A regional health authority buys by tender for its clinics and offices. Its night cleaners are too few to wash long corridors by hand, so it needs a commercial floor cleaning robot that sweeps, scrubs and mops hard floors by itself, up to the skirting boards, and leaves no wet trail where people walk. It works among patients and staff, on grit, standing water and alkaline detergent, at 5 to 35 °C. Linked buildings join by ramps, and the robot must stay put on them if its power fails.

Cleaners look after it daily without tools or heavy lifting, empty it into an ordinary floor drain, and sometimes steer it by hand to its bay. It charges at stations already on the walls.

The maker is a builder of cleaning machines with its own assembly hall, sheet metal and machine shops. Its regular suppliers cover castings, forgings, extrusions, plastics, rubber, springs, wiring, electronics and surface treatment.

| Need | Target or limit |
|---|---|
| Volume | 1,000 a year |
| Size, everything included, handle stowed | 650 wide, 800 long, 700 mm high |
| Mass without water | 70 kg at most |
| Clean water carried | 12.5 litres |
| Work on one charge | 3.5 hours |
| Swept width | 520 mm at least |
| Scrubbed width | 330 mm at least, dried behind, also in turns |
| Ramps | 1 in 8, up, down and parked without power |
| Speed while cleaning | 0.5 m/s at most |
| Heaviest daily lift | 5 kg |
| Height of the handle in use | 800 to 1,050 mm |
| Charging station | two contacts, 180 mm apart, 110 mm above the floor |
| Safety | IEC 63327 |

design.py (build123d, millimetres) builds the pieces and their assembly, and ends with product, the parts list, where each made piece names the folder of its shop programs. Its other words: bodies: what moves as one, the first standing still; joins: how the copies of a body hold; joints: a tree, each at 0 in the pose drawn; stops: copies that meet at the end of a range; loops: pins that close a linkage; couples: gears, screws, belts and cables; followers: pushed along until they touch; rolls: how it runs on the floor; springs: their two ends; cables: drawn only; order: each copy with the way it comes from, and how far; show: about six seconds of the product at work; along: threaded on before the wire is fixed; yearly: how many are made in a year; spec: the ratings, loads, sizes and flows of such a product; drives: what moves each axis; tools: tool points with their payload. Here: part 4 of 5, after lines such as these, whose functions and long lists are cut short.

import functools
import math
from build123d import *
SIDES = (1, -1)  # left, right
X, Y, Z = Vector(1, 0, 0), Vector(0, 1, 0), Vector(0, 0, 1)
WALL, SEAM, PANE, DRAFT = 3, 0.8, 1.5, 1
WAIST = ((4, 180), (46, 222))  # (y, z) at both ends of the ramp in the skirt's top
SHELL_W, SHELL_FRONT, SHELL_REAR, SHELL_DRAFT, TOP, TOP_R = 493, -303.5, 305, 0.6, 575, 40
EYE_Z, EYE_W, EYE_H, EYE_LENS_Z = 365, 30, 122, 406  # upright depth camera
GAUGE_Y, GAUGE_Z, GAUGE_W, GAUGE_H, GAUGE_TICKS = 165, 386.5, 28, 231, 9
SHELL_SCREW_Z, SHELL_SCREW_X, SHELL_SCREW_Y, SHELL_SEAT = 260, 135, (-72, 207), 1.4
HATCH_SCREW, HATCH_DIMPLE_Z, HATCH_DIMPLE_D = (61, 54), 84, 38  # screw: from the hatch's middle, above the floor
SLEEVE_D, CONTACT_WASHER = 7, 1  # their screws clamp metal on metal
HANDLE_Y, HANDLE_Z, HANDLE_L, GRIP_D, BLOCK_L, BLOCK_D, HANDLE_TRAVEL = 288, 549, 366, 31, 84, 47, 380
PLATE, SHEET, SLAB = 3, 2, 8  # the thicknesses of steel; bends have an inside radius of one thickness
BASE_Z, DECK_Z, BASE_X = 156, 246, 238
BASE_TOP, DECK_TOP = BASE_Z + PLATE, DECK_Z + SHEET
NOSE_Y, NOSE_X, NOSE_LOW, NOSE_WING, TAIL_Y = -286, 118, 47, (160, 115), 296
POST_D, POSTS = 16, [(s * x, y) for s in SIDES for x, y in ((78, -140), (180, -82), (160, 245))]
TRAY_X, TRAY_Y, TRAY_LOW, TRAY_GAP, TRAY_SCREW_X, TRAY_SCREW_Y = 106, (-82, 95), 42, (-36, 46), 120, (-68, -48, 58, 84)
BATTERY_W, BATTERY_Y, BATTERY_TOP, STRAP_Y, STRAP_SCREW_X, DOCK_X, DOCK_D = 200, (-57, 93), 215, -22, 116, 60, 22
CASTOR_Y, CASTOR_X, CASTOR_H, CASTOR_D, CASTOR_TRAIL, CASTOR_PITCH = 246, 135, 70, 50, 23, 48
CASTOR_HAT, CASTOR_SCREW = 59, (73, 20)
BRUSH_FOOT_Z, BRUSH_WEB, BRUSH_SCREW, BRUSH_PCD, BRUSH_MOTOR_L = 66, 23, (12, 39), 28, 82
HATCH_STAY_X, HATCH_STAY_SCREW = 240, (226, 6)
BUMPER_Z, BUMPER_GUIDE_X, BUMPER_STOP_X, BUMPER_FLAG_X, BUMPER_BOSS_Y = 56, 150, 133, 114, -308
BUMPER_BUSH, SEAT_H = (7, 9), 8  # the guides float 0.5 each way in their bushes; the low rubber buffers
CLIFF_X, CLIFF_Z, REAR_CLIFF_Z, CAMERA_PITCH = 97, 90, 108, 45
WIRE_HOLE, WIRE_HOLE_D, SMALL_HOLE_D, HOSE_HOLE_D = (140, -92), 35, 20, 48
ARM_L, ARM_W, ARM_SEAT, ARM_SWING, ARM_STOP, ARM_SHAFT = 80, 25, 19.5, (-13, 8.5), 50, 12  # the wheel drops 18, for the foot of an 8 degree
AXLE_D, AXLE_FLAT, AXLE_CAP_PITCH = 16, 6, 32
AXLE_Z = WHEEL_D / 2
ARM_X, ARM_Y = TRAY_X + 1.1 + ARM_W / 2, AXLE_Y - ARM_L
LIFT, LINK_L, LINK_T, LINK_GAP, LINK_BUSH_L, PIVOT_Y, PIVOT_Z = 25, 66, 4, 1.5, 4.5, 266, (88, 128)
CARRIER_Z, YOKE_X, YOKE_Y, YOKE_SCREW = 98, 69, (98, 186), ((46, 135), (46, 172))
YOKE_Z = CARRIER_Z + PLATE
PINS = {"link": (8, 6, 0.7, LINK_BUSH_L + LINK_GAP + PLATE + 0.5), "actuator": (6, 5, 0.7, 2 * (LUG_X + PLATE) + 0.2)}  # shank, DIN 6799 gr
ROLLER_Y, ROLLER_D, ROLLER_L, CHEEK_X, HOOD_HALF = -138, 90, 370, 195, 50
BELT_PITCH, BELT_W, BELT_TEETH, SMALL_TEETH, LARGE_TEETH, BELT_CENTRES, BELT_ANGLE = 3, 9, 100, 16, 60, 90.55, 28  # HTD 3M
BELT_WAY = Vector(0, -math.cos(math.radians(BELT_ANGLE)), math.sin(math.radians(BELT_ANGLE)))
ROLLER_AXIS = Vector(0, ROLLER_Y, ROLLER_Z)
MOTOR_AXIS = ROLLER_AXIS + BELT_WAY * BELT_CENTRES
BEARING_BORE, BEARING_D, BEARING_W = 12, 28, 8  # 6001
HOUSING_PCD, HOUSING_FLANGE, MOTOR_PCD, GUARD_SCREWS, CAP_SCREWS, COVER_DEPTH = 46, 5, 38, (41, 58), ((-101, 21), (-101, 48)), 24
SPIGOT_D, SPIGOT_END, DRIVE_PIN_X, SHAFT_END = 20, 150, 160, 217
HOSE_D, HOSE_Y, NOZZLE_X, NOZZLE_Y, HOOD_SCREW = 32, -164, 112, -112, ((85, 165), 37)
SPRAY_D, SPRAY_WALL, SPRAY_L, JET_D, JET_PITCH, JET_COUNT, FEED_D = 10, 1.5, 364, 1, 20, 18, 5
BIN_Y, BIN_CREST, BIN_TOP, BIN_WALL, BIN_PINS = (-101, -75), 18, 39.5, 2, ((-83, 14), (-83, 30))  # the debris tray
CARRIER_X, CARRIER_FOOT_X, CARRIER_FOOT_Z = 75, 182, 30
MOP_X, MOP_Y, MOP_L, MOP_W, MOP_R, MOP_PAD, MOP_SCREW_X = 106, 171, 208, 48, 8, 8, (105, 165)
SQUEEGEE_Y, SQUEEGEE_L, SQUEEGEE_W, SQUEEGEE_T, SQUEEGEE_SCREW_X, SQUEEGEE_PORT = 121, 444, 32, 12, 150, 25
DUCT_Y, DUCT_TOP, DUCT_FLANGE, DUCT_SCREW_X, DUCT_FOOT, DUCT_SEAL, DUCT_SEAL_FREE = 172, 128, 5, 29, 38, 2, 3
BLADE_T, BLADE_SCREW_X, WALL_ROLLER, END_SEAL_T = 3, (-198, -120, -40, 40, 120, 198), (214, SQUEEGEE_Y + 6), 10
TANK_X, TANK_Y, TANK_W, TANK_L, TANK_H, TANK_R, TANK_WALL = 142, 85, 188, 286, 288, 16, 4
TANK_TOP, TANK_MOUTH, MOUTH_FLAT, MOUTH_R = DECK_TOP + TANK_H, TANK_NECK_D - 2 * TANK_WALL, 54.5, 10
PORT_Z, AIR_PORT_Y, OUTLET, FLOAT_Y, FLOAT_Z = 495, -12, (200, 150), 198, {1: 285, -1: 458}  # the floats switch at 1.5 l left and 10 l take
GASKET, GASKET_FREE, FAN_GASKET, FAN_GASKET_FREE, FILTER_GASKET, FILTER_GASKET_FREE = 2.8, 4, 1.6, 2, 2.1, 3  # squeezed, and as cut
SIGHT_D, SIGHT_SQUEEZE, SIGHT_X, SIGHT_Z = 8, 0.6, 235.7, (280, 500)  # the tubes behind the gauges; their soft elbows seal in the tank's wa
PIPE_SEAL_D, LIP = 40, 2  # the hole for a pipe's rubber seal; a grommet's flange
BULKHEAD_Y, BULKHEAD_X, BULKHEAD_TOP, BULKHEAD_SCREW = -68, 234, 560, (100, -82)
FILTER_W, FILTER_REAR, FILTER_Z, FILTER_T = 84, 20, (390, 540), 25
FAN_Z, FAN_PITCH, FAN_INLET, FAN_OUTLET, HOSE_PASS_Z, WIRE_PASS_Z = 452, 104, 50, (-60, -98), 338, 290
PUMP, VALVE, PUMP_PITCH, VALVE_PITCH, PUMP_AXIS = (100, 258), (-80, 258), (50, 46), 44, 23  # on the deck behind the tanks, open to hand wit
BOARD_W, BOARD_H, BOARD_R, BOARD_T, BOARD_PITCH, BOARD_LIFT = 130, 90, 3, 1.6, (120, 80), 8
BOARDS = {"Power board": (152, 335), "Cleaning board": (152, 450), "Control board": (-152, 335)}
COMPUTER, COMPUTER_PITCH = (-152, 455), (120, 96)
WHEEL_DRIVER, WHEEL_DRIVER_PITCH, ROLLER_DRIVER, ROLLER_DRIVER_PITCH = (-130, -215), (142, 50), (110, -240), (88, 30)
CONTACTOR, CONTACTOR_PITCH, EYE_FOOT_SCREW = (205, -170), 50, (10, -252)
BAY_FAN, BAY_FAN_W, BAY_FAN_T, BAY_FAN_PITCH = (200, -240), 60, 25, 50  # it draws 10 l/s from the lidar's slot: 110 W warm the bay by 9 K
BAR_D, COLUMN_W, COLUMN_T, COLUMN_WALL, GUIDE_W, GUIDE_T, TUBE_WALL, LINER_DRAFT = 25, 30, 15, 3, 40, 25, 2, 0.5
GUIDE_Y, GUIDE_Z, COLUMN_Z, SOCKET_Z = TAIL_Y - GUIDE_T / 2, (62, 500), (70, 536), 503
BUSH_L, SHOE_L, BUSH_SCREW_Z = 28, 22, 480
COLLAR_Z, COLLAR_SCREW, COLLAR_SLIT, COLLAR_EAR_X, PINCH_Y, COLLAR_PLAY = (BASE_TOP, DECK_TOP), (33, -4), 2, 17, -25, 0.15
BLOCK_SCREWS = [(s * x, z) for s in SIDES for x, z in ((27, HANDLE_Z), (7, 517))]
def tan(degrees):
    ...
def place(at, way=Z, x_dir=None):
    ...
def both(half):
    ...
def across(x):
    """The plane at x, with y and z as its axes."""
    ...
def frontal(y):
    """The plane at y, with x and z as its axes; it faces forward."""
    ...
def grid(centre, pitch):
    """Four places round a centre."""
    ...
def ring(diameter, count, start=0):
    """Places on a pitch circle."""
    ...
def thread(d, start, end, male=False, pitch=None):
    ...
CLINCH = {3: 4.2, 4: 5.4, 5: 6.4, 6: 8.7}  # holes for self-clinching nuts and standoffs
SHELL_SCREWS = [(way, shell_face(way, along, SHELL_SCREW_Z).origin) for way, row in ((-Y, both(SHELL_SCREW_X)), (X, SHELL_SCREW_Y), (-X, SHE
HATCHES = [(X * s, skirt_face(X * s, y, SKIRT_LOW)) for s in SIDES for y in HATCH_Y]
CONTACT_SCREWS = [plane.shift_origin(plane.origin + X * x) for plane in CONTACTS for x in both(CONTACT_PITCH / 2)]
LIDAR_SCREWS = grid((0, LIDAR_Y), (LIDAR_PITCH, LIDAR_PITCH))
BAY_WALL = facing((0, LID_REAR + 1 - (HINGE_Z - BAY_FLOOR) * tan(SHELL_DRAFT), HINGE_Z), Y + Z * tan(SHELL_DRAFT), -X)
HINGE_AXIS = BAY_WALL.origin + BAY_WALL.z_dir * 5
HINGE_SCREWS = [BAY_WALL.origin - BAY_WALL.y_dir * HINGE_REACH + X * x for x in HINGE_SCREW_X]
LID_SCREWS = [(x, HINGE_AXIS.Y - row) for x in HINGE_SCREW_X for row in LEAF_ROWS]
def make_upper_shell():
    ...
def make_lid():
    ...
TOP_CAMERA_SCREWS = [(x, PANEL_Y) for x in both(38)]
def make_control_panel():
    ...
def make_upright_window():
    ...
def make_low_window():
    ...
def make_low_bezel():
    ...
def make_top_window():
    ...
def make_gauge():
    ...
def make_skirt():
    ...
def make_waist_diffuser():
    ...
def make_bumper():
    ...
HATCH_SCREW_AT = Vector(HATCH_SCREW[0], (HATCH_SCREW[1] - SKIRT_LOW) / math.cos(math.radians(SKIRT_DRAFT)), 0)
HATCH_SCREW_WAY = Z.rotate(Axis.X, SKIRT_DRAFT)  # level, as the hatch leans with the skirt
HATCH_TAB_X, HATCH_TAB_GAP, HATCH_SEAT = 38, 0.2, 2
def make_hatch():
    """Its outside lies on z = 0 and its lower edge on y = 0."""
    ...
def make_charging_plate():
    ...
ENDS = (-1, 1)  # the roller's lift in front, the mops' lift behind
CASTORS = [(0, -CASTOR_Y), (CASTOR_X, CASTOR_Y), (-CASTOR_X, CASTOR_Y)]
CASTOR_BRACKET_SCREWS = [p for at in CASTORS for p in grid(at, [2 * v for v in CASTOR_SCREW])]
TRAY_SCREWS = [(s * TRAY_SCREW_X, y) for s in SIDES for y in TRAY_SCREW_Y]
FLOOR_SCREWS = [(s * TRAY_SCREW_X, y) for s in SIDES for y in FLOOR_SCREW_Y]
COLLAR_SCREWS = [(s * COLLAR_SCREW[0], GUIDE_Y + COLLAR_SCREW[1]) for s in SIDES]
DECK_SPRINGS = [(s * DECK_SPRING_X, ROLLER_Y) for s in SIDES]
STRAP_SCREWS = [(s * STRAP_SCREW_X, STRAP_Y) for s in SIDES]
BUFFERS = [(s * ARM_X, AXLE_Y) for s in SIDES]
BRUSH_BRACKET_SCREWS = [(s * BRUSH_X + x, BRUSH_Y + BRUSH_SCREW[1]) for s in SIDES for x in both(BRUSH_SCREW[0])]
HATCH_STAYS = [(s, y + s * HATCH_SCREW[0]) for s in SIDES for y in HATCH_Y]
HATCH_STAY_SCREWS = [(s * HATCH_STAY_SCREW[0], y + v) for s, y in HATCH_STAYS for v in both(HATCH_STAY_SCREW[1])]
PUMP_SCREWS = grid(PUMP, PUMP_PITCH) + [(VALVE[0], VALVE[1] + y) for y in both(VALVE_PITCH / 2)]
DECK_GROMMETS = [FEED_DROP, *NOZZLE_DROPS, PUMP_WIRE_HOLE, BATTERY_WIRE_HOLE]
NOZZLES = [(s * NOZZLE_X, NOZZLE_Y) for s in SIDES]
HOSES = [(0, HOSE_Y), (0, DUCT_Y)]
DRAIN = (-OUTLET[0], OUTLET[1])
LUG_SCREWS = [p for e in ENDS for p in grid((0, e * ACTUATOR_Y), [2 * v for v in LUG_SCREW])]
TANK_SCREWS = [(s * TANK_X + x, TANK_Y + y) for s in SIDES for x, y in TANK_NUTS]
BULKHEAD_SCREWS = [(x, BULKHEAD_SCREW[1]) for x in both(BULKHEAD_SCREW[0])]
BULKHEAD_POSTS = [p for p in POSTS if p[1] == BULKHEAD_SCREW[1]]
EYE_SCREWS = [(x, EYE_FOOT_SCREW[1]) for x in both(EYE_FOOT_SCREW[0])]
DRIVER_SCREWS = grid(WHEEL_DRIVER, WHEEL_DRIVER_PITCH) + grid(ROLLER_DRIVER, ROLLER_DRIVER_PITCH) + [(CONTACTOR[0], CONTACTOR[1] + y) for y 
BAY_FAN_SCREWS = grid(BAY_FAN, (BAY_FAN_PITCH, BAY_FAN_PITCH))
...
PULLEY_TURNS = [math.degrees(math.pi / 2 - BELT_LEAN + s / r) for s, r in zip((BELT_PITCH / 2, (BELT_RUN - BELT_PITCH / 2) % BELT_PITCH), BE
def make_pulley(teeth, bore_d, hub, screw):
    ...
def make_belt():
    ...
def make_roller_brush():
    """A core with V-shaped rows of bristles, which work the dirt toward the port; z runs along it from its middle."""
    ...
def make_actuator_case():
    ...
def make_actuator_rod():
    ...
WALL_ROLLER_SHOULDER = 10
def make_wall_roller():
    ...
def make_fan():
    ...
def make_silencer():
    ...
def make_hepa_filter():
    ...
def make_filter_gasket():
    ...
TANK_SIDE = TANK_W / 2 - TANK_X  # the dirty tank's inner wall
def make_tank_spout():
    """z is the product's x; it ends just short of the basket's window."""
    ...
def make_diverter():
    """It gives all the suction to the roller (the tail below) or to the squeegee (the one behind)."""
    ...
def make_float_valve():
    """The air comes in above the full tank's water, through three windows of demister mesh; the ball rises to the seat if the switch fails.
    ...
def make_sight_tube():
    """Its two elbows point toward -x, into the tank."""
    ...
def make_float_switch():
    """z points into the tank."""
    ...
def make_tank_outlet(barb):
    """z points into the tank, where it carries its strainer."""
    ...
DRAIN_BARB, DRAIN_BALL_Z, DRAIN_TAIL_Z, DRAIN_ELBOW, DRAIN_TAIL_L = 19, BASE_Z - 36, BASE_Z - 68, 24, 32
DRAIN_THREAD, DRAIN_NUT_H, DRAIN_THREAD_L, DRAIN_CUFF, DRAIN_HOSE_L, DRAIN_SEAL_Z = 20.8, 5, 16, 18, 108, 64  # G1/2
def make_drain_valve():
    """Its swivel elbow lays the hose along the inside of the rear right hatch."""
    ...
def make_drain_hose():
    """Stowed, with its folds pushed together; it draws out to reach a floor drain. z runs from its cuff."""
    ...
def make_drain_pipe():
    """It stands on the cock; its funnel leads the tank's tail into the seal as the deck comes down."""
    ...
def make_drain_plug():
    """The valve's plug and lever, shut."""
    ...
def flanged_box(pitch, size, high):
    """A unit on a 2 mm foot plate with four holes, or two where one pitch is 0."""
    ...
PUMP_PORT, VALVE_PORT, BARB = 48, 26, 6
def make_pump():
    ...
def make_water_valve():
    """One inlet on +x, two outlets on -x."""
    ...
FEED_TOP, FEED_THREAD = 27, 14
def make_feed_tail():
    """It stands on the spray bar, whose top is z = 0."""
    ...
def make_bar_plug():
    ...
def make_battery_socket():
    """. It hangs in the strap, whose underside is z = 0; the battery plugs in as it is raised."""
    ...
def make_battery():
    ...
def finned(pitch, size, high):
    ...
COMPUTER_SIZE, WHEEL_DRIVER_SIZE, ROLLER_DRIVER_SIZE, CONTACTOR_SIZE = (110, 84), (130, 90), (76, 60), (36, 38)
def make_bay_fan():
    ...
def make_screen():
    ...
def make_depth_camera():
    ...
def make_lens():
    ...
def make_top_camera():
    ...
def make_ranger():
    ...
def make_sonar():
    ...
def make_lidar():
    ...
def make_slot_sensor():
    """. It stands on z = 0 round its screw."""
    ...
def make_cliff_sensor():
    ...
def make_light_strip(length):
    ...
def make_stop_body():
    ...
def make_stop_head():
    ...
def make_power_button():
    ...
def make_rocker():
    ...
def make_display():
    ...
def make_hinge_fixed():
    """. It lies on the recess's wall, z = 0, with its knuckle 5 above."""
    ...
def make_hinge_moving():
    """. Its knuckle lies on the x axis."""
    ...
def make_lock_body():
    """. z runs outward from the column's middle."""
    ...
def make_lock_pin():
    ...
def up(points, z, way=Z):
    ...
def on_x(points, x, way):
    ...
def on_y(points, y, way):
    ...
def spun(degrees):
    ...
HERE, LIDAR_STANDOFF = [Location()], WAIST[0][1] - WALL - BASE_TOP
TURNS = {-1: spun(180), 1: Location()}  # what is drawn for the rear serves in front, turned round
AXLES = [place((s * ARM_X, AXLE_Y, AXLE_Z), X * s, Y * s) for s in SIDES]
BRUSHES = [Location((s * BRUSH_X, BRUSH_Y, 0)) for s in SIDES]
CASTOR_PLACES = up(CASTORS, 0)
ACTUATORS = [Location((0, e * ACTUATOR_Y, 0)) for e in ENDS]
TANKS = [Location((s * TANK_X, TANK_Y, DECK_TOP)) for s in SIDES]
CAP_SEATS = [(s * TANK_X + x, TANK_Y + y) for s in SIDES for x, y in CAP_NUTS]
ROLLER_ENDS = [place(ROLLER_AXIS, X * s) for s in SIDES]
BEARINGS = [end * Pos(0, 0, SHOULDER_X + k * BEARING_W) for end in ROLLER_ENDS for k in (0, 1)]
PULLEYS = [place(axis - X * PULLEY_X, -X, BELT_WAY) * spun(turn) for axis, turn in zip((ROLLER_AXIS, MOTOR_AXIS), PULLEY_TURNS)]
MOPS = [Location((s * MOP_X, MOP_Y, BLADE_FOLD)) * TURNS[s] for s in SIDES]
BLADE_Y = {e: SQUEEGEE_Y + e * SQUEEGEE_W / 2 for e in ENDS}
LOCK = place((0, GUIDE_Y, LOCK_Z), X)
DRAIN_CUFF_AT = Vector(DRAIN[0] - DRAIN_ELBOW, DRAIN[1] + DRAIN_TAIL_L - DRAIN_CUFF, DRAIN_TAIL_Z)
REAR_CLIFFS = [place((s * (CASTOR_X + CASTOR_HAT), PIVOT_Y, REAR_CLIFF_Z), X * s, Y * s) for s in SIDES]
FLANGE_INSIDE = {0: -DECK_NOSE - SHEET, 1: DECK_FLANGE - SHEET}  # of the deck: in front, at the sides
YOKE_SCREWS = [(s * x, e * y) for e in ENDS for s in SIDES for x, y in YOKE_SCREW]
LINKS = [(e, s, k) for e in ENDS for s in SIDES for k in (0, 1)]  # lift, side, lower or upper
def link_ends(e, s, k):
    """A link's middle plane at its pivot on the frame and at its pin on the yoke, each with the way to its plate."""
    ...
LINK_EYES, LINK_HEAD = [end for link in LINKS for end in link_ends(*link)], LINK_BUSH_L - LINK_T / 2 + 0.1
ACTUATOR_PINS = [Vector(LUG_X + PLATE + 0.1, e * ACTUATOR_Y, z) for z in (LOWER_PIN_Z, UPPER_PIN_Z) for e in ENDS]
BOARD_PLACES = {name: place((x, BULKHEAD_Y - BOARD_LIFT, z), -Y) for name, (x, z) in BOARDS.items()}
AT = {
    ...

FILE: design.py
    "Brush bracket": BRUSHES, "Hatch stay": [Pos(0, y, 0) * TURNS[s] for s, y in HATCH_STAYS], "Grommet": up(GROMMETS, DECK_Z),
    "Base grommet": up(GROMMETS, BASE_Z), "Small grommet": up(SMALL_GROMMETS, BASE_Z), "Hose grommet": up(HOSES, BASE_Z), "Deck hose grommet": up(HOSES[1:], DECK_Z),
    "Castor plate": CASTOR_PLACES, "Castor fork": CASTOR_PLACES, "Castor wheel": [at * place(CASTOR_AXLE, X) for at in CASTOR_PLACES],
    "Bumper guide": on_y(BUMPER_GUIDES, NOSE_Y + PLATE, Y), "Bumper bush": on_y(BUMPER_GUIDES, NOSE_Y, Y),
    "Bumper insert": on_y(BUMPER_GUIDES, BUMPER_BOSS_Y, Y), "Bumper spring": on_y(BUMPER_GUIDES, BUMPER_BOSS_Y, Y),
    "Bumper sensor": on_y(NOSE_SCREWS[1::3], NOSE_Y, -Y), "Cliff sensor": on_y(NOSE_SCREWS[2::3], NOSE_Y, -Y) + REAR_CLIFFS, "Bumper buffer": on_y(BUMPER_STOPS, NOSE_Y, -Y), "Lidar standoff": up(LIDAR_SCREWS, BASE_TOP),
    # clinch nuts
    "Deck nut": up(DECK_NUTS, DECK_Z, -Z) + [place(at + way * (FLANGE_INSIDE[abs(way.X)] - at.dot(way)), -way) for way, at in SHELL_SCREWS],
    "Bulkhead nut": on_y(COMPUTER_SCREWS, BULKHEAD_Y + SHEET, Y), "Stay nut": [place((s * (HATCH_STAY_X - SHEET), y, HATCH_SCREW[1]), -X * s) for s, y in HATCH_STAYS],
    "Tray nut": [at for k in (0, 1) for at in up(TRAY_SCREWS[4 * k:4 * k + 4], BASE_Z - PLATE, -Z) + up(FLOOR_SCREWS[2 * k:2 * k + 2], TRAY_FLOOR + PLATE)],
    "Castor nut": [at for c in CASTORS for at in up(grid(c, [2 * v for v in CASTOR_SCREW]), BASE_Z - PLATE, -Z) + up(grid(c, (CASTOR_PITCH, CASTOR_PITCH)), CASTOR_H + PLATE)],
    "Collar nut": up(COLLAR_SCREWS, BASE_Z, -Z) + up(COLLAR_SCREWS, DECK_Z, -Z), "Bracket nut": up(BRUSH_BRACKET_SCREWS, BASE_Z - PLATE, -Z), "Strap nut": up(STRAP_SCREWS, BASE_Z, -Z),
    "Yoke nut": up(YOKE_SCREWS, CARRIER_Z, -Z), "End nut": on_x(END_SCREWS, CHEEK_X - PLATE, -X),
    # suspension and wheels
    "Swing arm": [place((s * ARM_X, ARM_Y, AXLE_Z), X) for s in SIDES], "Axle cap": up(BUFFERS, AXLE_Z - AXLE_FLAT - SLAB), "Arm shaft": on_x([(ARM_Y, AXLE_Z)], 0, X),
    "Arm bush": [place((s * ARM_X + f * ARM_W / 2, ARM_Y, AXLE_Z), -X * f) for s in SIDES for f in SIDES], "Arm clip": [place((s * ARM_CLIP_X, ARM_Y, AXLE_Z), X * s, Z) for s in SIDES],
    "Stop pin": [place((s * (TRAY_X - PLATE), ARM_Y + ARM_STOP, AXLE_Z), X * s) for s in SIDES], "Wheel spring": up(BUFFERS, AXLE_Z + ARM_SEAT),
    "Buffer": up(BUFFERS, AXLE_Z + ARM_SEAT) + up(BUFFERS + DECK_SPRINGS, BASE_Z, -Z), "Hub stator": AXLES, "Hub brake": AXLES, "Hub rotor": AXLES, "Tyre": AXLES,
    # side brushes
    "Brush motor": BRUSHES, "Brush shaft": BRUSHES, "Brush hub": BRUSHES, "Brush washer": [at * Pos(0, 0, HUB_LOW - 1) for at in BRUSHES],
    "Tuft": [at * spun(turn) for at in BRUSHES for turn in TUFT_TURNS],
    # lifts
    "Lift link": [place(pivot, X, pin - pivot) for (pivot, _), (pin, _) in (link_ends(*link) for link in LINKS)],
    "Link bush": [place(at + way * LINK_T / 2, -way) for at, way in LINK_EYES], "Link pin": [place(at - way * LINK_HEAD, way) for at, way in LINK_EYES],
    "Link clip": [place(at + way * (PINS["link"][3] - LINK_HEAD), way, Z) for at, way in LINK_EYES],
    "Lift yoke": [TURNS[e] for e in ENDS], "Actuator": ACTUATORS, "Actuator rod": ACTUATORS,
    "Lower lug": [at * Pos(0, 0, YOKE_Z + PLATE) * TURNS[s] for at in ACTUATORS for s in SIDES], "Upper lug": [at * Pos(0, 0, DECK_TOP) * TURNS[s] for at in ACTUATORS for s in SIDES],
    "Actuator pin": [place(at, -X) for at in ACTUATOR_PINS], "Actuator clip": [place(at - X * PINS["actuator"][3], -X, Y) for at in ACTUATOR_PINS],
    # roller
    "Roller deck": HERE, "End plate": HERE, "Roller hood": HERE, "Roller brush": ROLLER_ENDS[:1], "Roller shaft": ROLLER_ENDS, "Inner ring": BEARINGS, "Outer ring": BEARINGS,
    "Bearing housing": [place(ROLLER_AXIS + X * s * CHEEK_X, -X * s, -Y * s) for s in SIDES], "Roller clip": [end * Pos(0, 0, CHEEK_X) for end in ROLLER_ENDS],
    "Drive pin": [end * place((-15, 0, DRIVE_PIN_X), X) for end in ROLLER_ENDS],
    "Roller motor": [place(MOTOR_AXIS - X * CHEEK_X, -X, BELT_WAY)], "Roller rotor": [place(MOTOR_AXIS - X * CHEEK_X, -X, BELT_WAY) * spun(PULLEY_TURNS[1])],
    "Large pulley": PULLEYS[:1], "Small pulley": PULLEYS[1:], "Belt": [place(ROLLER_AXIS - X * (PULLEY_X + PULLEY_HUB + PULLEY_FLANGE + PULLEY_FACE / 2), -X, BELT_WAY)],
    "Large set screw": [PULLEYS[0] * place((BEARING_BORE / 2 - SET_SEAT + 10, 0, PULLEY_HUB / 2), X)], "Small set screw": [PULLEYS[1] * place((MOTOR_FLAT + 4, 0, PULLEY_HUB / 2), X)],
    "Belt guard": [place(ROLLER_AXIS - X * OUTER_X, -X, BELT_WAY)], "Roller cap": [across(OUTER_X).location],
    "Spray bar": [Pos(0, NOZZLE_Y, SPRAY_Z)], "Feed tail": up(NOZZLES, CARRIER_Z - HOOD_WALL), "Feed nut": up(NOZZLES, YOKE_Z), "Bar plug": [place((s * SPRAY_L / 2, NOZZLE_Y, SPRAY_Z), X * s) for s in SIDES],
    "Debris tray": HERE, "Tray ramp": HERE, "Hood flap": [FLAP.location],
    "End thumb screw": on_x(END_SCREWS, OUTER_X, X), "Deck spring": up(DECK_SPRINGS, YOKE_Z), "Spring seat": up(DECK_SPRINGS, YOKE_Z),
    # mops and squeegee
    "Mop carrier": HERE, "Squeegee bar": HERE, "Mop pad": MOPS, "Mop plate": [at * Pos(0, 0, MOP_PAD) for at in MOPS], "Mop insert": up(MOP_SCREWS, CARRIER_FOOT_Z),
    "Carrier thumb screw": up(MOP_SCREWS + SQUEEGEE_SCREWS, CARRIER_FOOT_Z + PLATE), "Squeegee spigot": HERE, "Spigot seal": up([(0, SQUEEGEE_Y)], CARRIER_FOOT_Z + DUCT_SEAL - DUCT_SEAL_FREE),
    "Front blade": [frontal(BLADE_Y[-1]).location], "Rear blade": [frontal(BLADE_Y[1] + BLADE_T).location],
    "Blade strip": [frontal(BLADE_Y[-1] - BLADE_T).location, frontal(BLADE_Y[1] + BLADE_T + SHEET).location],
    "End seal": [place((s * (SQUEEGEE_L / 2 - END_SEAL_T), SQUEEGEE_Y, 0), X * s, Y * s) for s in SIDES],
    "Wall roller": up(WALL_ROLLERS, CARRIER_FOOT_Z), "Wall roller screw": up(WALL_ROLLERS, CARRIER_FOOT_Z + WALL_ROLLER_SHOULDER),
    "Squeegee insert": up(SQUEEGEE_SCREWS + WALL_ROLLERS, CARRIER_FOOT_Z),
    "Blade insert": [at for e in ENDS for at in on_y([(x, BAR_Z) for x in BLADE_SCREW_X], BLADE_Y[e], Y * e)],
    # tanks, air and water
    "Clean tank": TANKS[:1], "Dirty tank": TANKS[1:], "Tank nut": up(TANK_SCREWS, DECK_TOP), "Cap nut": up(CAP_SEATS, TANK_TOP, -Z), "Cap thumb screw": up(CAP_SEATS, TANK_TOP + WALL),
    "Tank gasket": [Pos(s * TANK_X, TANK_Y, z - (GASKET_FREE - GASKET) / 2) for z in (BASKET_Z - GASKET, BASKET_Z + BASKET_WALL) for s in SIDES],
    "Sight tube": [Pos(s * SIGHT_X, GAUGE_Y, 0) * TURNS[s] for s in SIDES], "Dust bag": [Pos(-TANK_X, TANK_Y, BASKET_Z)],
    "Basket": [Pos(s * TANK_X, TANK_Y, BASKET_Z) for s in SIDES], "Tank cap": [Pos(s * TANK_X, TANK_Y, TANK_TOP) for s in SIDES],
    "Tank spout": on_x([(TANK_Y, PORT_Z)], 0, X), "Diverter": [Pos(0, TANK_Y, PORT_Z)], "Float valve": [Pos(0, AIR_PORT_Y, PORT_Z)], "Tank seal": on_x([(AIR_PORT_Y, PORT_Z)], TANK_SIDE, -X),
    "Box seal": [place((-FILTER_W / 2 + (FILTER_Z[1] - PORT_Z) * tan(SHELL_DRAFT), AIR_PORT_Y, PORT_Z), X)], "Switch seal": [place((-s * TANK_SIDE, FLOAT_Y, FLOAT_Z[s]), X * s) for s in SIDES],
    "Float switch": [place((-s * (TANK_SIDE + LIP), FLOAT_Y, FLOAT_Z[s]), X * s) for s in SIDES], "Water outlet": up([OUTLET], DECK_TOP), "Drain outlet": up([DRAIN], DECK_TOP),
    "Drain valve": up([DRAIN], 0), "Drain plug": up([DRAIN], 0), "Drain nut": up([DRAIN], BASE_TOP), "Drain hose": [place(DRAIN_CUFF_AT, Y)], "Hose clip": [place(DRAIN_CUFF_AT + Y * 4, Y)],
    "Drain pipe": up([DRAIN], BASE_TOP + DRAIN_NUT_H), "Drain seal": up([DRAIN], BASE_TOP + DRAIN_NUT_H + DRAIN_SEAL_Z),
    "Filter box": HERE, "Filter cover": HERE, "HEPA filter": [FILTER_SEAT.location * Pos(0, FILTER_GASKET, 0)], "Filter gasket": [FILTER_SEAT.location * Pos(0, FILTER_GASKET - FILTER_GASKET_FREE, 0)],
    "Fan": HERE, "Fan gasket": [place((0, y + (FAN_GASKET_FREE - FAN_GASKET) / 2, FAN_Z), -Y) for y in (BULKHEAD_Y, FILTER_FRONT)],
    "Silencer": up([FAN_OUTLET], DECK_TOP), "Pump": up([PUMP], DECK_TOP), "Water valve": up([VALVE], DECK_TOP), "Deck grommet": up(DECK_GROMMETS, DECK_Z),
    # electronics
    **{name: [at] for name, at in BOARD_PLACES.items()}, "Board standoff": on_y(BOARD_SCREWS, BULKHEAD_Y + SHEET, -Y), "Computer": on_y([COMPUTER], BULKHEAD_Y, -Y),
    "Wheel driver": up([WHEEL_DRIVER], DECK_TOP), "Roller driver": up([ROLLER_DRIVER], DECK_TOP), "Contactor": up([CONTACTOR], DECK_TOP), "Bay fan": up([BAY_FAN], DECK_TOP),
    # handle
    "Handle guide": HERE, "Handle column": HERE, "Handle bar": HERE, "Handle front": HERE, "Handle rear": HERE,
    "Handle grip": [place((s * BLOCK_L / 2, HANDLE_Y, HANDLE_Z), X * s, Vector(0, -s, -s * 0.6)) for s in SIDES],
    "Guide bush": [Pos(0, GUIDE_Y, GUIDE_Z[1] - BUSH_L)], "Column shoe": [Pos(0, GUIDE_Y, COLUMN_Z[0])], "Shoe pin": [place((-17.5, GUIDE_Y, SHOE_SCREW_Z), X)],
    "Guide collar": [Pos(0, GUIDE_Y, z) for z in COLLAR_Z], "Lock body": [LOCK], "Lock pin": [LOCK],
    "Speed rocker": up([(0, HANDLE_Y)], ROCKER_Z), "Handle display": [DISPLAY.location],
}

SCREWS = {  # machine screws go in with thread lock, but for those of the hatches
    "Shell screw": ("ISO7380 M4x6", [place(at - way * SHELL_SEAT, way) for way, at in SHELL_SCREWS]),
    "Hatch screw": ("ISO7380 M4x10", [plane.location * place(HATCH_SCREW_AT - HATCH_SCREW_WAY * HATCH_SEAT, HATCH_SCREW_WAY) for _, plane in HATCHES]),
    "Contact screw": ("ISO7380 M4x10", [plane.offset(SHEET).location for plane in CONTACT_SCREWS]),
    "Hinge screw": ("ISO7380 M4x10", [place(at + BAY_WALL.z_dir * 2, BAY_WALL.z_dir) for at in HINGE_SCREWS]),
    "Lid screw": ("TAPPING 2.9x9.5", up(LID_SCREWS, HINGE_AXIS.Z - 4, -Z)),
    "Top camera screw": ("TAPPING 2.9x9.5", up(TOP_CAMERA_SCREWS, TOP - WALL - 10, -Z)),
    "Lidar screw": ("ISO7380 M3x12", up(LIDAR_SCREWS, WAIST[0][1] + 4)),
    "Sensor screw": ("ISO7380 M3x8", on_y(NOSE_SCREWS, NOSE_Y + PLATE, Y) + on_y([(0, EYE_Z + z) for z in both(CAMERA_PITCH / 2)], EYE_BACK + PLATE, Y)),
    "Rear sensor screw": ("ISO7380 M3x8", [at * place(-Z * PLATE, -Z) for at in REAR_CLIFFS]),
    "Tray pin": ("ISO7380 M4x8", [at for s in SIDES for at in on_x(BIN_PINS, s * OUTER_X, X * s)]),
    "Spigot screw": ("ISO7380 M4x8", up(DUCT_SCREWS, CARRIER_Z - DUCT_FLANGE, -Z)),
    "Bay fan screw": ("ISO7380 M4x30", up(BAY_FAN_SCREWS, DECK_TOP + BAY_FAN_T)),
    "Bush screw": ("ISO7380 M4x4", on_y([(0, BUSH_SCREW_Z)], GUIDE_Y - GUIDE_T / 2, -Y)),
    "Frame screw": ("ISO4762 M6x10", up(TRAY_SCREWS + CASTOR_BRACKET_SCREWS, BASE_TOP)),
    "Floor screw": ("ISO7380 M6x10", up(FLOOR_SCREWS, TRAY_LOW, -Z)),
    "Castor screw": ("ISO7380 M6x10", up([p for at in CASTORS for p in grid(at, (CASTOR_PITCH, CASTOR_PITCH))], CASTOR_H - 2, -Z)),

    "Post screw": ("ISO7380 M6x12", up(POSTS, BASE_Z, -Z) + [place((*p, DECK_TOP + SHEET * (p in BULKHEAD_POSTS))) for p in POSTS]),
    "Tank screw": ("ISO7380 M6x12", up(TANK_SCREWS, DECK_Z, -Z)),
    "Bracket screw": ("ISO7380 M5x8", up(BRUSH_BRACKET_SCREWS, BASE_TOP) + up(STRAP_SCREWS, BASE_TOP + SHEET)),
    "Stay screw": ("ISO7380 M4x6", up(HATCH_STAY_SCREWS, BASE_Z - SHEET, -Z)),
    "Pump screw": ("ISO7380 M4x6", up(PUMP_SCREWS, DECK_TOP + 2)),
    "Deck screw": ("ISO7380 M4x8", up(BULKHEAD_SCREWS + DRIVER_SCREWS, DECK_TOP + SHEET) + up(EYE_SCREWS + LUG_SCREWS, DECK_TOP + PLATE)),
    "Axle screw": ("ISO4762 M5x20", up([(x, y + v) for x, y in BUFFERS for v in both(AXLE_CAP_PITCH / 2)], AXLE_Z - AXLE_FLAT - SLAB, -Z)),
    "Brush motor screw": ("ISO7380 M3x8", [at * place((u, v, BRUSH_FOOT_Z), -Z) for at in BRUSHES for u, v in ring(BRUSH_PCD, 4, 45)]),
    "Brush screw": ("ISO7380 M4x10", [at * place(Z * (HUB_LOW - 1), -Z) for at in BRUSHES]),
    "Yoke screw": ("ISO7380 M5x8", up(YOKE_SCREWS, YOKE_Z + PLATE)),
    "Lug screw": ("ISO7380 M4x6", up(LUG_SCREWS, YOKE_Z + 2 * PLATE)),
    "Hood screw": ("TAPPING 3.9x13", up(HOOD_SCREWS, YOKE_Z)),
    "Housing screw": ("ISO7380 M4x8", [at for s in SIDES for at in on_x(HOUSING_SCREWS, s * OUTER_X, X * s)]),
    "Roller motor screw": ("ISO7380 M4x8", on_x(MOTOR_SCREWS, -OUTER_X, -X)),
    "Cover screw": ("ISO7380 M4x6", on_x(CAP_SCREWS, OUTER_X + WALL, X) + on_x(GUARD_WELLS, -OUTER_X - WALL, -X)),
    "Blade screw": ("ISO7380 M4x14", [at for e in ENDS for at in on_y([(x, BAR_Z) for x in BLADE_SCREW_X], BLADE_Y[e] + e * (BLADE_T + SHEET), Y * e)]),
    "Fan screw": ("ISO7380 M4x14", [place((x, FILTER_FRONT + 3.8 - (FILTER_Z[1] - z - 4) * tan(SHELL_DRAFT), z), Y) for x, z in FAN_SCREWS]),
    "Computer screw": ("ISO7380 M4x6", on_y(COMPUTER_SCREWS, BULKHEAD_Y - 2, -Y)),
    "Board screw": ("ISO7380 M3x8", on_y(BOARD_SCREWS, BULKHEAD_Y - BOARD_LIFT - BOARD_T, -Y)),
    "Collar screw": ("ISO4762 M6x16", [at for z in COLLAR_Z for at in up(COLLAR_SCREWS, z + SLAB)]),
    "Pinch screw": ("ISO4762 M4x30", on_x([(GUIDE_Y + PINCH_Y, z + SLAB / 2) for z in COLLAR_Z], COLLAR_EAR_X, X)),
    "Bar screw": ("TAPPING 3.9x38", [place((x, block_screw_y(z), z), Y) for x, z in BLOCK_SCREWS[::2]]),
    "Column screw": ("TAPPING 3.9x25", [place((x, block_screw_y(z), z), Y) for x, z in BLOCK_SCREWS[1::2]]),
}
AT.update({name: places for name, (_, places) in SCREWS.items()})


def copies(name, piece=None):
    piece = piece or make_screw(SCREWS[name][0])
    return [at * piece for at in AT[name]]


if __name__ == "__main__":
    assembly = Compound(children=[
        *copies("Upper shell", make_upper_shell()),  # Upper shell
        *copies("Lid", make_lid()),  # Lid
        *copies("Control panel", make_control_panel()),  # Control panel
        *copies("Skirt", make_skirt()),  # Skirt
        *copies("Waist diffuser", make_waist_diffuser()),  # Waist diffuser
        *copies("Bumper", make_bumper()),  # Bumper
        *copies("Hatch", make_hatch()),  # Hatch
        *copies("Upright window", make_upright_window()),  # Upright window
        *copies("Low window", make_low_window()),  # Low window
        *copies("Low bezel", make_low_bezel()),  # Low bezel
        *copies("Top window", make_top_window()),  # Top window
        *copies("Gauge", make_gauge()),  # Gauge
        *copies("Lens", make_lens()),  # Lens
        *copies("Screen", make_screen()),  # Screen
        *copies("Range sensor", make_ranger()),  # Range sensor
        *copies("Ultrasonic head", make_sonar()),  # Ultrasonic head
        *copies("Dock receiver", make_sonar()),  # Dock receiver
        *copies("Lidar", make_lidar()),  # Lidar
        *copies("Depth camera", make_depth_camera()),  # Depth camera
        *copies("Top camera", make_top_camera()),  # Top camera
        *copies("Stop button", make_stop_body()),  # Stop button
        *copies("Stop button head", make_stop_head()),  # Stop button head
        *copies("Stop button nut", make_nut(16, 19, 4)),  # Stop button nut
        *copies("Power button", make_power_button()),  # Power button
        *copies("Power button nut", make_nut(22, 25, 3)),  # Power button nut
        *copies("Charging plate", make_charging_plate()),  # Charging plate
        *copies("Contact sleeve", tube(SLEEVE_D, 4.3, WALL)),  # Contact sleeve
        *copies("Contact washer", tube(10, 4.3, CONTACT_WASHER)),  # Contact washer
        *copies("Contact nut", make_nut(4, 7, 3.2)),  # Contact nut
        *copies("Gauge light", make_light_strip(200)),  # Gauge light
        *copies("Waist light", make_light_strip(200)),  # Waist light
        *copies("Hinge", make_hinge_fixed()),  # Hinge
        *copies("Hinge leaf", make_hinge_moving()),  # Hinge leaf
        *copies("Hinge nut", make_nut(4, 7, 3.2)),  # Hinge nut
        *copies("Base plate", make_base_plate()),  # Base plate
        *copies("Upper deck", make_upper_deck()),  # Upper deck
        *copies("Bulkhead", make_bulkhead()),  # Bulkhead
        *copies("Bulkhead seal", make_bulkhead_seal()),  # Bulkhead seal
        *copies("Left tray wall", make_left_tray_wall()),  # Left tray wall
        *copies("Right tray wall", make_right_tray_wall()),  # Right tray wall
        *copies("Tray floor", make_tray_floor()),  # Tray floor
        *copies("Battery strap", make_battery_strap()),  # Battery strap
        *copies("Camera bracket", make_camera_bracket()),  # Camera bracket
        *copies("Battery", make_battery()),  # Battery
        *copies("Battery pad", make_battery_pad()),  # Battery pad
        *copies("Battery socket", make_battery_socket()),  # Battery socket
        *copies("Socket nut", make_nut(DOCK_D, 25, 3)),  # Socket nut
        *copies("Bulkhead grommet", make_grommet(SMALL_HOLE_D, SHEET)),  # Bulkhead grommet
        *copies("Post", make_post()),  # Post
        *copies("Castor bracket", make_castor_bracket()),  # Castor bracket
        *copies("Brush bracket", make_brush_bracket()),  # Brush bracket
        *copies("Hatch stay", make_hatch_stay()),  # Hatch stay
        *copies("Grommet", make_grommet(WIRE_HOLE_D, SHEET)),  # Grommet
        *copies("Base grommet", make_grommet(WIRE_HOLE_D, PLATE)),  # Base grommet
        *copies("Small grommet", make_grommet(SMALL_HOLE_D, PLATE)),  # Small grommet
        *copies("Hose grommet", make_grommet(HOSE_HOLE_D, PLATE)),  # Hose grommet
        *copies("Deck hose grommet", make_grommet(HOSE_HOLE_D, SHEET)),  # Deck hose grommet
        *copies("Castor plate", make_castor_plate()),  # Castor plate
        *copies("Castor fork", make_castor_fork()),  # Castor fork
        *copies("Castor wheel", make_castor_wheel()),  # Castor wheel
        *copies("Bumper guide", make_shoulder_screw(6, BUMPER_SHOULDER)),  # Bumper guide
        *copies("Bumper bush", make_bush(*BUMPER_BUSH, PLATE, 13, 1)),  # Bumper bush
        *copies("Bumper buffer", make_buffer(SEAT_H)),  # Bumper buffer
        *copies("Bumper insert", make_insert()),  # Bumper insert
        *copies("Bumper spring", make_bumper_spring()),  # Bumper spring
        *copies("Bumper sensor", make_slot_sensor()),  # Bumper sensor
        *copies("Cliff sensor", make_cliff_sensor()),  # Cliff sensor
        *copies("Lidar standoff", make_standoff(LIDAR_STANDOFF)),  # Lidar standoff
        *copies("Deck nut", make_clinch_nut(4)),  # Deck nut
        *copies("Bulkhead nut", make_clinch_nut(4)),  # Bulkhead nut
        *copies("Stay nut", make_clinch_nut(4)),  # Stay nut
        *copies("Tray nut", make_clinch_nut(6)),  # Tray nut
        *copies("Castor nut", make_clinch_nut(6)),  # Castor nut
        *copies("Collar nut", make_clinch_nut(6)),  # Collar nut
        *copies("Bracket nut", make_clinch_nut(5)),  # Bracket nut
        *copies("Strap nut", make_clinch_nut(5)),  # Strap nut
        *copies("Yoke nut", make_clinch_nut(5)),  # Yoke nut
        *copies("End nut", make_clinch_nut(5)),  # End nut
        *copies("Swing arm", make_swing_arm()),  # Swing arm
        *copies("Axle cap", make_axle_cap()),  # Axle cap
        *copies("Arm shaft", make_arm_shaft()),  # Arm shaft
        *copies("Arm bush", make_bush(ARM_SHAFT, ARM_BORE, 11, 20, 1)),  # Arm bush
        *copies("Arm clip", make_clip(CLIP_GROOVE)),  # Arm clip
        *copies("Stop pin", make_dowel(STOP_PIN_D, 28)),  # Stop pin
        *copies("Wheel spring", make_wheel_spring()),  # Wheel spring
        *copies("Buffer", make_buffer(20)),  # Buffer
        *copies("Hub stator", make_hub_stator()),  # Hub stator
        *copies("Hub brake", make_hub_brake()),  # Hub brake
        *copies("Hub rotor", make_hub_rotor()),  # Hub rotor
        *copies("Tyre", make_tyre()),  # Tyre
        *copies("Brush motor", make_brush_motor()),  # Brush motor
        *copies("Brush shaft", make_brush_shaft()),  # Brush shaft
        *copies("Brush hub", make_brush_hub()),  # Brush hub
        *copies("Brush washer", tube(12, 4.3, 1)),  # Brush washer
        *copies("Tuft", make_tuft()),  # Tuft
        *copies("Lift link", make_lift_link()),  # Lift link
        *copies("Link bush", make_bush(PINS["link"][0], LINK_EYE, LINK_BUSH_L, 15, 1)),  # Link bush
        *copies("Link pin", make_link_pin()),  # Link pin
        *copies("Link clip", make_clip(PINS["link"][1])),  # Link clip
        *copies("Lift yoke", make_lift_yoke()),  # Lift yoke
        *copies("Actuator", make_actuator_case()),  # Actuator
        *copies("Actuator rod", make_actuator_rod()),  # Actuator rod
        *copies("Lower lug", make_lower_lug()),  # Lower lug
        *copies("Upper lug", make_upper_lug()),  # Upper lug
        *copies("Actuator pin", make_actuator_pin()),  # Actuator pin
        *copies("Actuator clip", make_clip(PINS["actuator"][1])),  # Actuator clip
        *copies("Roller deck", make_roller_deck()),  # Roller deck
        *copies("End plate", make_end_plate()),  # End plate
        *copies("Roller hood", make_roller_hood()),  # Roller hood
        *copies("Hood flap", make_hood_flap()),  # Hood flap
        *copies("Debris tray", make_debris_tray()),  # Debris tray
        *copies("Tray ramp", make_tray_ramp()),  # Tray ramp
        *copies("Roller brush", make_roller_brush()),  # Roller brush
        *copies("Roller shaft", make_roller_shaft()),  # Roller shaft
        *copies("Inner ring", tube(17.1, BEARING_BORE, BEARING_W)),  # Inner ring
        *copies("Outer ring", tube(BEARING_D, 17.3, BEARING_W)),  # Outer ring
        *copies("Bearing housing", make_bearing_housing()),  # Bearing housing
        *copies("Roller clip", make_clip(CLIP_GROOVE)),  # Roller clip
        *copies("Drive pin", make_dowel(DRIVE_PIN_D, 30)),  # Drive pin
        *copies("Roller motor", make_roller_motor()),  # Roller motor
        *copies("Roller rotor", make_roller_motor_rotor()),  # Roller rotor
        *copies("Large pulley", make_pulley(LARGE_TEETH, BEARING_BORE, 33, 5)),  # Large pulley
        *copies("Small pulley", make_pulley(SMALL_TEETH, MOTOR_SHAFT, 14, 3)),  # Small pulley
        *copies("Belt", make_belt()),  # Belt
        *copies("Large set screw", make_set_screw(5, 10)),  # Large set screw
        *copies("Small set screw", make_set_screw(3, 4)),  # Small set screw
        *copies("Belt guard", make_belt_guard()),  # Belt guard
        *copies("Roller cap", make_roller_cap()),  # Roller cap
        *copies("Spray bar", make_spray_bar()),  # Spray bar
        *copies("Bar plug", make_bar_plug()),  # Bar plug
        *copies("Feed tail", make_feed_tail()),  # Feed tail
        *copies("Feed nut", make_nut(8, 13, 6.8)),  # Feed nut
        *copies("End thumb screw", make_thumb_screw()),  # End thumb screw
        *copies("Deck spring", make_deck_spring()),  # Deck spring
        *copies("Spring seat", make_buffer(SEAT_H)),  # Spring seat
        *copies("Mop carrier", make_mop_carrier()),  # Mop carrier
        *copies("Squeegee bar", make_squeegee_bar()),  # Squeegee bar
        *copies("Squeegee insert", make_insert()),  # Squeegee insert
        *copies("Blade insert", make_insert(4, 8)),  # Blade insert
        *copies("Mop pad", make_mop_pad()),  # Mop pad
        *copies("Mop plate", make_mop_plate()),  # Mop plate
        *copies("Mop insert", make_insert()),  # Mop insert
        *copies("Carrier thumb screw", make_thumb_screw()),  # Carrier thumb screw
        *copies("Squeegee spigot", make_squeegee_spigot()),  # Squeegee spigot
        *copies("Spigot seal", make_spigot_seal()),  # Spigot seal
        *copies("Front blade", make_front_blade()),  # Front blade
        *copies("Rear blade", make_rear_blade()),  # Rear blade
        *copies("Blade strip", make_blade_strip()),  # Blade strip
        *copies("End seal", make_end_seal()),  # End seal
        *copies("Wall roller", make_wall_roller()),  # Wall roller
        *copies("Wall roller screw", make_shoulder_screw(6, WALL_ROLLER_SHOULDER)),  # Wall roller screw
        *copies("Clean tank", make_clean_tank()),  # Clean tank
        *copies("Dirty tank", make_dirty_tank()),  # Dirty tank
        *copies("Tank nut", make_rivet_nut(6)),  # Tank nut
        *copies("Cap nut", make_rivet_nut(5)),  # Cap nut
        *copies("Cap thumb screw", make_thumb_screw()),  # Cap thumb screw
        *copies("Tank gasket", make_tank_gasket()),  # Tank gasket
        *copies("Basket", make_basket()),  # Basket
        *copies("Dust bag", make_dust_bag()),  # Dust bag
        *copies("Sight tube", make_sight_tube()),  # Sight tube
        *copies("Tank cap", make_tank_cap()),  # Tank cap
        *copies("Tank spout", make_tank_spout()),  # Tank spout
        *copies("Diverter", make_diverter()),  # Diverter
        *copies("Float valve", make_float_valve()),  # Float valve
        *copies("Tank seal", make_grommet(PIPE_SEAL_D, TANK_WALL)),  # Tank seal
        *copies("Box seal", make_grommet(PIPE_SEAL_D, FILTER_WALL)),  # Box seal
        *copies("Switch seal", make_switch_seal()),  # Switch seal
        *copies("Float switch", make_float_switch()),  # Float switch
        *copies("Water outlet", make_tank_outlet(BARB)),  # Water outlet
        *copies("Drain outlet", make_tank_outlet(DRAIN_BARB)),  # Drain outlet
        *copies("Drain valve", make_drain_valve()),  # Drain valve
        *copies("Drain plug", make_drain_plug()),  # Drain plug
        *copies("Drain nut", make_nut(DRAIN_THREAD, 24, DRAIN_NUT_H)),  # Drain nut
        *copies("Drain pipe", make_drain_pipe()),  # Drain pipe
        *copies("Drain seal", tube(26, DRAIN_BARB - 1, 6)),  # Drain seal
        *copies("Drain hose", make_drain_hose()),  # Drain hose
        *copies("Hose clip", tube(DRAIN_BARB + 7, DRAIN_BARB + 5.6, 9)),  # Hose clip
        *copies("Filter box", make_filter_box()),  # Filter box
        *copies("Filter cover", make_filter_cover()),  # Filter cover
        *copies("HEPA filter", make_hepa_filter()),  # HEPA filter
        *copies("Filter gasket", make_filter_gasket()),  # Filter gasket
        *copies("Fan", make_fan()),  # Fan
        *copies("Fan gasket", make_fan_gasket()),  # Fan gasket
        *copies("Silencer", make_silencer()),  # Silencer
        *copies("Pump", make_pump()),  # Pump
        *copies("Water valve", make_water_valve()),  # Water valve
        *copies("Deck grommet", make_grommet(SMALL_HOLE_D, SHEET)),  # Deck grommet
        *copies("Power board", make_power_board()),  # Power board
        *copies("Cleaning board", make_cleaning_board()),  # Cleaning board
        *copies("Control board", make_control_board()),  # Control board
        *copies("Board standoff", tube(CLINCH[3], 3, SHEET + BOARD_LIFT)),  # Board standoff
        *copies("Computer", finned(COMPUTER_PITCH, COMPUTER_SIZE, 38)),  # Computer
        *copies("Wheel driver", finned(WHEEL_DRIVER_PITCH, WHEEL_DRIVER_SIZE, 31)),  # Wheel driver
        *copies("Roller driver", finned(ROLLER_DRIVER_PITCH, ROLLER_DRIVER_SIZE, 25)),  # Roller driver
        *copies("Contactor", flanged_box((0, CONTACTOR_PITCH), CONTACTOR_SIZE, 45)),  # Contactor
        *copies("Bay fan", make_bay_fan()),  # Bay fan
        *copies("Handle guide", make_handle_guide()),  # Handle guide
        *copies("Handle column", make_handle_column()),  # Handle column
        *copies("Handle bar", make_handle_bar()),  # Handle bar
        *copies("Handle front", make_handle_front()),  # Handle front
        *copies("Handle rear", make_handle_rear()),  # Handle rear
        *copies("Handle grip", make_handle_grip()),  # Handle grip
        *copies("Guide bush", make_guide_bush()),  # Guide bush
        *copies("Column shoe", make_column_shoe()),  # Column shoe
        *copies("Shoe pin", make_dowel(4, 35)),  # Shoe pin
        *copies("Guide collar", make_guide_collar()),  # Guide collar
        *copies("Lock body", make_lock_body()),  # Lock body
        *copies("Lock pin", make_lock_pin()),  # Lock pin
        *copies("Speed rocker", make_rocker()),  # Speed rocker
        *copies("Handle display", make_display()),  # Handle display
        *copies("Shell screw"),  # Shell screw
        *copies("Hatch screw"),  # Hatch screw
        *copies("Skirt screw", make_flanged_screw()),  # Skirt screw
        *copies("Contact screw"),  # Contact screw
        *copies("Hinge screw"),  # Hinge screw
        *copies("Lid screw"),  # Lid screw
        *copies("Top camera screw"),  # Top camera screw
        *copies("Lidar screw"),  # Lidar screw
        *copies("Sensor screw"),  # Sensor screw
        *copies("Rear sensor screw"),  # Rear sensor screw
        *copies("Tray pin"),  # Tray pin
        *copies("Spigot screw"),  # Spigot screw
        *copies("Bay fan screw"),  # Bay fan screw
        *copies("Bush screw"),  # Bush screw
        *copies("Frame screw"),  # Frame screw
        *copies("Floor screw"),  # Floor screw
        *copies("Castor screw"),  # Castor screw
        *copies("Post screw"),  # Post screw
        *copies("Tank screw"),  # Tank screw
        *copies("Bracket screw"),  # Bracket screw
        *copies("Stay screw"),  # Stay screw
        *copies("Pump screw"),  # Pump screw
        *copies("Deck screw"),  # Deck screw
        *copies("Axle screw"),  # Axle screw
        *copies("Brush motor screw"),  # Brush motor screw
        *copies("Brush screw"),  # Brush screw
        *copies("Yoke screw"),  # Yoke screw
        *copies("Lug screw"),  # Lug screw
        *copies("Hood screw"),  # Hood screw
        *copies("Housing screw"),  # Housing screw
        *copies("Roller motor screw"),  # Roller motor screw
        *copies("Cover screw"),  # Cover screw
        *copies("Blade screw"),  # Blade screw
        *copies("Fan screw"),  # Fan screw
        *copies("Computer screw"),  # Computer screw
        *copies("Board screw"),  # Board screw
        *copies("Collar screw"),  # Collar screw
        *copies("Pinch screw"),  # Pinch screw
        *copies("Bar screw"),  # Bar screw
        *copies("Column screw"),  # Column screw
    ])


# ---------------------------------------------------------------- pieces

WHITE, GREY, BLUE_GREY, BLACK, DARK = "#f3f3f1 plastic", "#8e8f90 plastic", "#8a939d plastic", "black plastic", "#2e3033 paint"
STEEL, STAINLESS, ALUMINIUM, ACETAL = "mild steel S235", "stainless steel 304", "aluminium 6061-T6", "acetal (POM)"

MADE = {  # material, finish
    ("PC-ABS", WHITE): ["Upper shell", "Lid", "Control panel"], ("ABS", GREY): ["Skirt", "Hatch", "Mop plate"], ("ABS", "#9a9ba0 plastic"): ["Bumper"],
    ("PC", "#4d74e8 plastic"): ["Waist diffuser"], ("ABS", BLACK): ["Roller hood", "Belt guard", "Roller cap", "Debris tray"], ("ABS", BLUE_GREY): ["Handle front", "Handle rear"],
    ("TPE", "#d9d6d0 plastic"): ["Handle grip"], ("PP", GREY): ["Basket", "Tank cap", "Filter box", "Filter cover"], ("HDPE", "#dfe8ee plastic"): ["Clean tank", "Dirty tank"],
    (ACETAL, BLACK): ["Guide bush", "Column shoe", "Brush hub", "Squeegee bar"], ("PA12", BLACK): ["Squeegee spigot"],
    ("acrylic", "#08080a plastic"): ["Upright window", "Low window", "Top window"], ("acrylic", WHITE): ["Low bezel"], ("acrylic", "#9fdcff clear"): ["Gauge"],
    (STEEL, DARK): ["Base plate", "Upper deck", "Left tray wall", "Right tray wall", "Tray floor", "Battery strap", "Camera bracket", "Castor bracket", "Brush bracket", "Hatch stay", "Bulkhead"],
    (STAINLESS, "stainless steel"): ["Axle cap", "Lift link", "Lift yoke", "Lower lug", "Upper lug", "Roller deck", "End plate", "Mop carrier", "Blade strip", "Guide collar", "Wheel spring", "Deck spring", "Bumper spring", "Spray bar"],
    (STEEL, "zinc steel"): ["Handle guide"],
    ("stainless steel 303", "stainless steel"): ["Arm shaft", "Link pin", "Actuator pin", "Roller shaft", "Swing arm", "Bearing housing"],
    (ALUMINIUM, "aluminium"): ["Post", "Handle column", "Handle bar"],
    ("copper", "nickel"): ["Charging plate"], ("rubber NR", "#b0452f rubber"): ["Front blade", "Rear blade"], ("rubber EPDM", "black rubber"): ["Fan gasket", "Bulkhead seal", "Hood flap", "Tray ramp"],
    ("foam", "black rubber"): ["Tank gasket", "End seal", "Spigot seal", "Battery pad"], ("felt", "#c9ccd2 fabric"): ["Mop pad"], ("FR4", "green plastic"): list(BOARDS),
}


def unit(name, finish, material, grams=None, threads=None):
    return {"bought": name, "finish": finish, "material": material, **({"grams": grams} if grams else {}), **({"threads": threads} if threads else {})}


def tapped(points, d, z0, z1):
    return [thread(d, (u, v, z0), (u, v, z1)) for u, v in points]


def stud(d, z0, z1, pitch=None):
    return [thread(d, (0, 0, z0), (0, 0, z1), True, pitch)]


HUB_MOTOR = "hub motor 6.5 inch, brushless, 24 V 150 W, 6 N m, with spring-applied brake 8 N m, Hall sensors, encoder and tyre"
CASTOR = "swivel castor, top plate 60 x 60, 50 x 20 rubber wheel, 40 kg"
BRUSH_MOTOR = "planetary gear motor 36 mm, 24 V 20 W, 110 rpm, 1.5 N m, sealed hexagon output"
ROLLER_MOTOR = "brushless motor 57 mm, 24 V 188 W, 3000 rpm, 0.6 N m, flatted shaft, with Hall sensors and thermistor"
ACTUATOR = "linear actuator 24 V 20 W, 500 N, 10 mm/s, stroke 32, IP65, self-locking, with limit switches"
STOP_SWITCH = "emergency stop switch 16 mm, latching, 2 NC, 24 V 3 A"
TORQUE_HINGE, LOCK_BUTTON = "compact torque hinge 36 mm, 1.6 N m", "sprung lock button for telescopic tubes, pin 6, travel 4, 5 to 10 N"
DRAIN_COCK, DRAIN_PIPE = "angle cock G1/2 with swivel 19 mm hose tail", "push-fit connector G1/2 for a 19 mm tail, with lip seal"
HEPA = "HEPA filter cassette H13 with foam gasket"
THUMB_SCREW = unit("thumb screw DIN 464 M5x10", "stainless steel", STAINLESS, threads=stud(5, 0, -THUMB_L))
BUSH = (BLACK, ACETAL)

BOUGHT = {
    "Lens": unit("camera cover lens 19 mm", "#2a2d33 plastic", "glass"), "Screen": unit("touch screen 10.1 inch with cover glass, 12 V 6 W", "#050506 plastic", "glass", 480),
    "Range sensor": unit("time-of-flight range sensor 5 V", BLACK, "ABS", 2), "Ultrasonic head": unit("ultrasonic sensor 19 mm, 5 V, bus type", BLACK, "ABS", 9),
    "Lidar": unit("lidar 360 degrees, 5 V 2 W", BLACK, "ABS", 140), "Depth camera": unit("depth camera 90 mm, USB, 5 V 2 W", BLACK, ALUMINIUM, 70, tapped([(x, 0) for x in both(CAMERA_PITCH / 2)], 3, 0, 6)),
    "Dock receiver": unit("infrared dock beacon receiver 19 mm, 5 V", BLACK, "ABS", 6),
    "Contact sleeve": unit("spacer sleeve 4.3x7x3", "brass", "brass C360"), "Contact washer": unit("conical spring washer 4.3x10x1", "stainless steel", "stainless spring steel 301"),
    "Top camera": unit("camera module, wide angle, USB, 5 V 1 W", BLACK, "FR4", 14),
    "Stop button": unit(STOP_SWITCH, "#d9d9d9 plastic", "PA6", 14, stud(16, 0, -10, 1)), "Stop button head": unit(STOP_SWITCH, "#d40f14 plastic", "PA6", 6),
    "Stop button nut": unit("panel nut M16x1", BLACK, "PA6", threads=[thread(16, (0, 0, 0), (0, 0, 4), pitch=1)]),
    "Power button": unit("latching push switch 22 mm, 24 V 3 A", "#141416 plastic", "PA6", 24, stud(22, 0, -14, 1)), "Power button nut": unit("panel nut M22x1", BLACK, "PA6", threads=[thread(22, (0, 0, 0), (0, 0, 3), pitch=1)]),
    "Gauge light": unit("LED strip 200 mm, blue, 24 V 1 W, self-adhesive", WHITE, "FR4", 4), "Waist light": unit("LED strip 200 mm, blue, 24 V 1 W, self-adhesive", WHITE, "FR4", 4),
    "Hinge": unit(TORQUE_HINGE, "stainless steel", STAINLESS), "Hinge leaf": unit(TORQUE_HINGE, "stainless steel", STAINLESS),
    "Battery": unit("LiFePO4 battery 25.6 V 40 Ah, 50 A, with protection board and thermistor", "#23262b plastic", "ABS", 10000),
    "Battery socket": unit("blind-mate battery connector 50 A, IP67, panel mount, floating 1.5 mm each way", BLACK, "PA6", 30, stud(DOCK_D, 0, 10, 1)), "Socket nut": unit("panel nut M22x1", BLACK, "PA6", threads=[thread(DOCK_D, (0, 0, 0), (0, 0, 3), pitch=1)]),
    **{name: unit(f"grommet for a {hole} mm hole in {t} mm sheet", "black rubber", "rubber EPDM") for name, hole, t in (("Grommet", WIRE_HOLE_D, SHEET), ("Base grommet", WIRE_HOLE_D, PLATE), ("Small grommet", SMALL_HOLE_D, PLATE),
                                                                                                                       ("Hose grommet", HOSE_HOLE_D, PLATE), ("Deck hose grommet", HOSE_HOLE_D, SHEET), ("Deck grommet", SMALL_HOLE_D, SHEET), ("Bulkhead grommet", SMALL_HOLE_D, SHEET))},

    **{name: unit(f"sealing grommet for a {d} mm pipe in a {t} mm wall", "black rubber", "rubber EPDM") for name, d, t in (("Tank seal", HOSE_D, TANK_WALL), ("Box seal", HOSE_D, FILTER_WALL), ("Switch seal", FLOAT_D, TANK_WALL))},
    "Castor plate": unit(CASTOR, "zinc steel", STEEL, 86), "Castor fork": unit(CASTOR, "zinc steel", STEEL, 93), "Castor wheel": unit(CASTOR, "grey rubber", "PP", 33),
    "Bumper guide": unit("shoulder screw ISO 7379 6x25 M5", "stainless steel", STAINLESS, threads=stud(5, -BUMPER_SHOULDER, -BUMPER_SHOULDER - 9.5)),
    "Skirt screw": unit(f"flanged button head screw ISO 7380-2 M4x{FLANGED_L}", "stainless steel", STAINLESS, threads=stud(4, 0, -FLANGED_L)),
    "Wall roller screw": unit("shoulder screw ISO 7379 6x10 M5", "stainless steel", STAINLESS, threads=stud(5, -WALL_ROLLER_SHOULDER, -WALL_ROLLER_SHOULDER - 9.5)),
    "Bumper bush": unit("flanged plain bush 7x9x4", *BUSH), "Arm bush": unit("flanged plain bush 12x14x12", *BUSH), "Link bush": unit("flanged plain bush 8x10x5.5", *BUSH),
    "Bumper sensor": unit("slotted optical sensor 5 V", BLACK, "ABS", 3, tapped([(0, 0)], 3, 0, 7)), "Cliff sensor": unit("infrared floor sensor 5 V", BLACK, "ABS", 5, tapped([(0, 0)], 3, 0, 7)),
    "Lidar standoff": unit(f"hexagon standoff M3x{LIDAR_STANDOFF}, male and female", "brass", "brass C360", threads=stud(3, 0, -4) + tapped([(0, 0)], 3, LIDAR_STANDOFF, LIDAR_STANDOFF - 6)),
    **{name: unit(f"rubber buffer 15x{high} with M4 stud", "black rubber", "rubber NR", grams, stud(4, 0, -BUFFER_STUD)) for name, high, grams in (("Buffer", 20, 6), ("Spring seat", SEAT_H, 4), ("Bumper buffer", SEAT_H, 4))},
    "Hub stator": unit(HUB_MOTOR, "zinc steel", STEEL, 1500), "Hub brake": unit(HUB_MOTOR, "zinc steel", STEEL, 420), "Hub rotor": unit(HUB_MOTOR, "#1c1d20 paint", "aluminium A380", 1200), "Tyre": unit(HUB_MOTOR, "#2b2b2d rubber", "rubber NR", 380),
    "Brush motor": unit(BRUSH_MOTOR, "zinc steel", STEEL, 330, tapped(ring(BRUSH_PCD, 4, 45), 3, BRUSH_MOTOR_Z, BRUSH_MOTOR_Z + 7)),
    "Brush shaft": unit(BRUSH_MOTOR, "stainless steel", STAINLESS, 20, tapped([(0, 0)], 4, HUB_LOW, HUB_LOW + 12)),
    "Brush washer": unit("large washer ISO 7093 M4", "stainless steel", STAINLESS), "Tuft": unit(f"nylon bristle tuft {TUFT_L:.0f} mm in a 7 mm ferrule", "#1b1b1d plastic", "PA6"),
    "Actuator": unit(ACTUATOR, "aluminium", "aluminium A380", 330), "Actuator rod": unit(ACTUATOR, "aluminium", ALUMINIUM, 45),
    "Roller brush": unit("roller brush 90 x 370, V rows of nylon bristles on a PP core", "#2b3f63 plastic", "PP", 620),
    "Roller motor": unit(ROLLER_MOTOR, DARK, ALUMINIUM, 900, tapped(ring(MOTOR_PCD, 4, 45), 4, 0, -8)), "Roller rotor": unit(ROLLER_MOTOR, "steel", STEEL, 300),
    **{name: unit(f"timing pulley HTD 3M, {teeth} teeth, for a 9 mm belt, bore {d}", "aluminium", ALUMINIUM, threads=[thread(screw, (d / 2, 0, PULLEY_HUB / 2), (hub / 2, 0, PULLEY_HUB / 2))])
       for name, teeth, d, hub, screw in (("Large pulley", LARGE_TEETH, BEARING_BORE, 33, 5), ("Small pulley", SMALL_TEETH, MOTOR_SHAFT, 14, 3))},
    "Belt": {**unit("timing belt HTD 300-3M-9", "black rubber", "rubber CR"), "flexible": True},
    "Feed tail": unit("weld-on bulkhead hose tail M8, 6 mm", "stainless steel", STAINLESS, threads=stud(8, 0, FEED_THREAD)), "Bar plug": unit("tube plug for a 7 mm bore", BLACK, "HDPE"),
    "End thumb screw": THUMB_SCREW, "Carrier thumb screw": THUMB_SCREW, "Cap thumb screw": THUMB_SCREW, "Wall roller": unit("guide roller 50 x 8, bore 6", GREY, ACETAL),
    **{name: unit(f"knurled thread insert M{d}x{length}", "stainless steel", STAINLESS, threads=tapped([(0, 0)], d, 0, -length)) for name, d, length in (("Squeegee insert", 5, 10), ("Blade insert", 4, 8))},
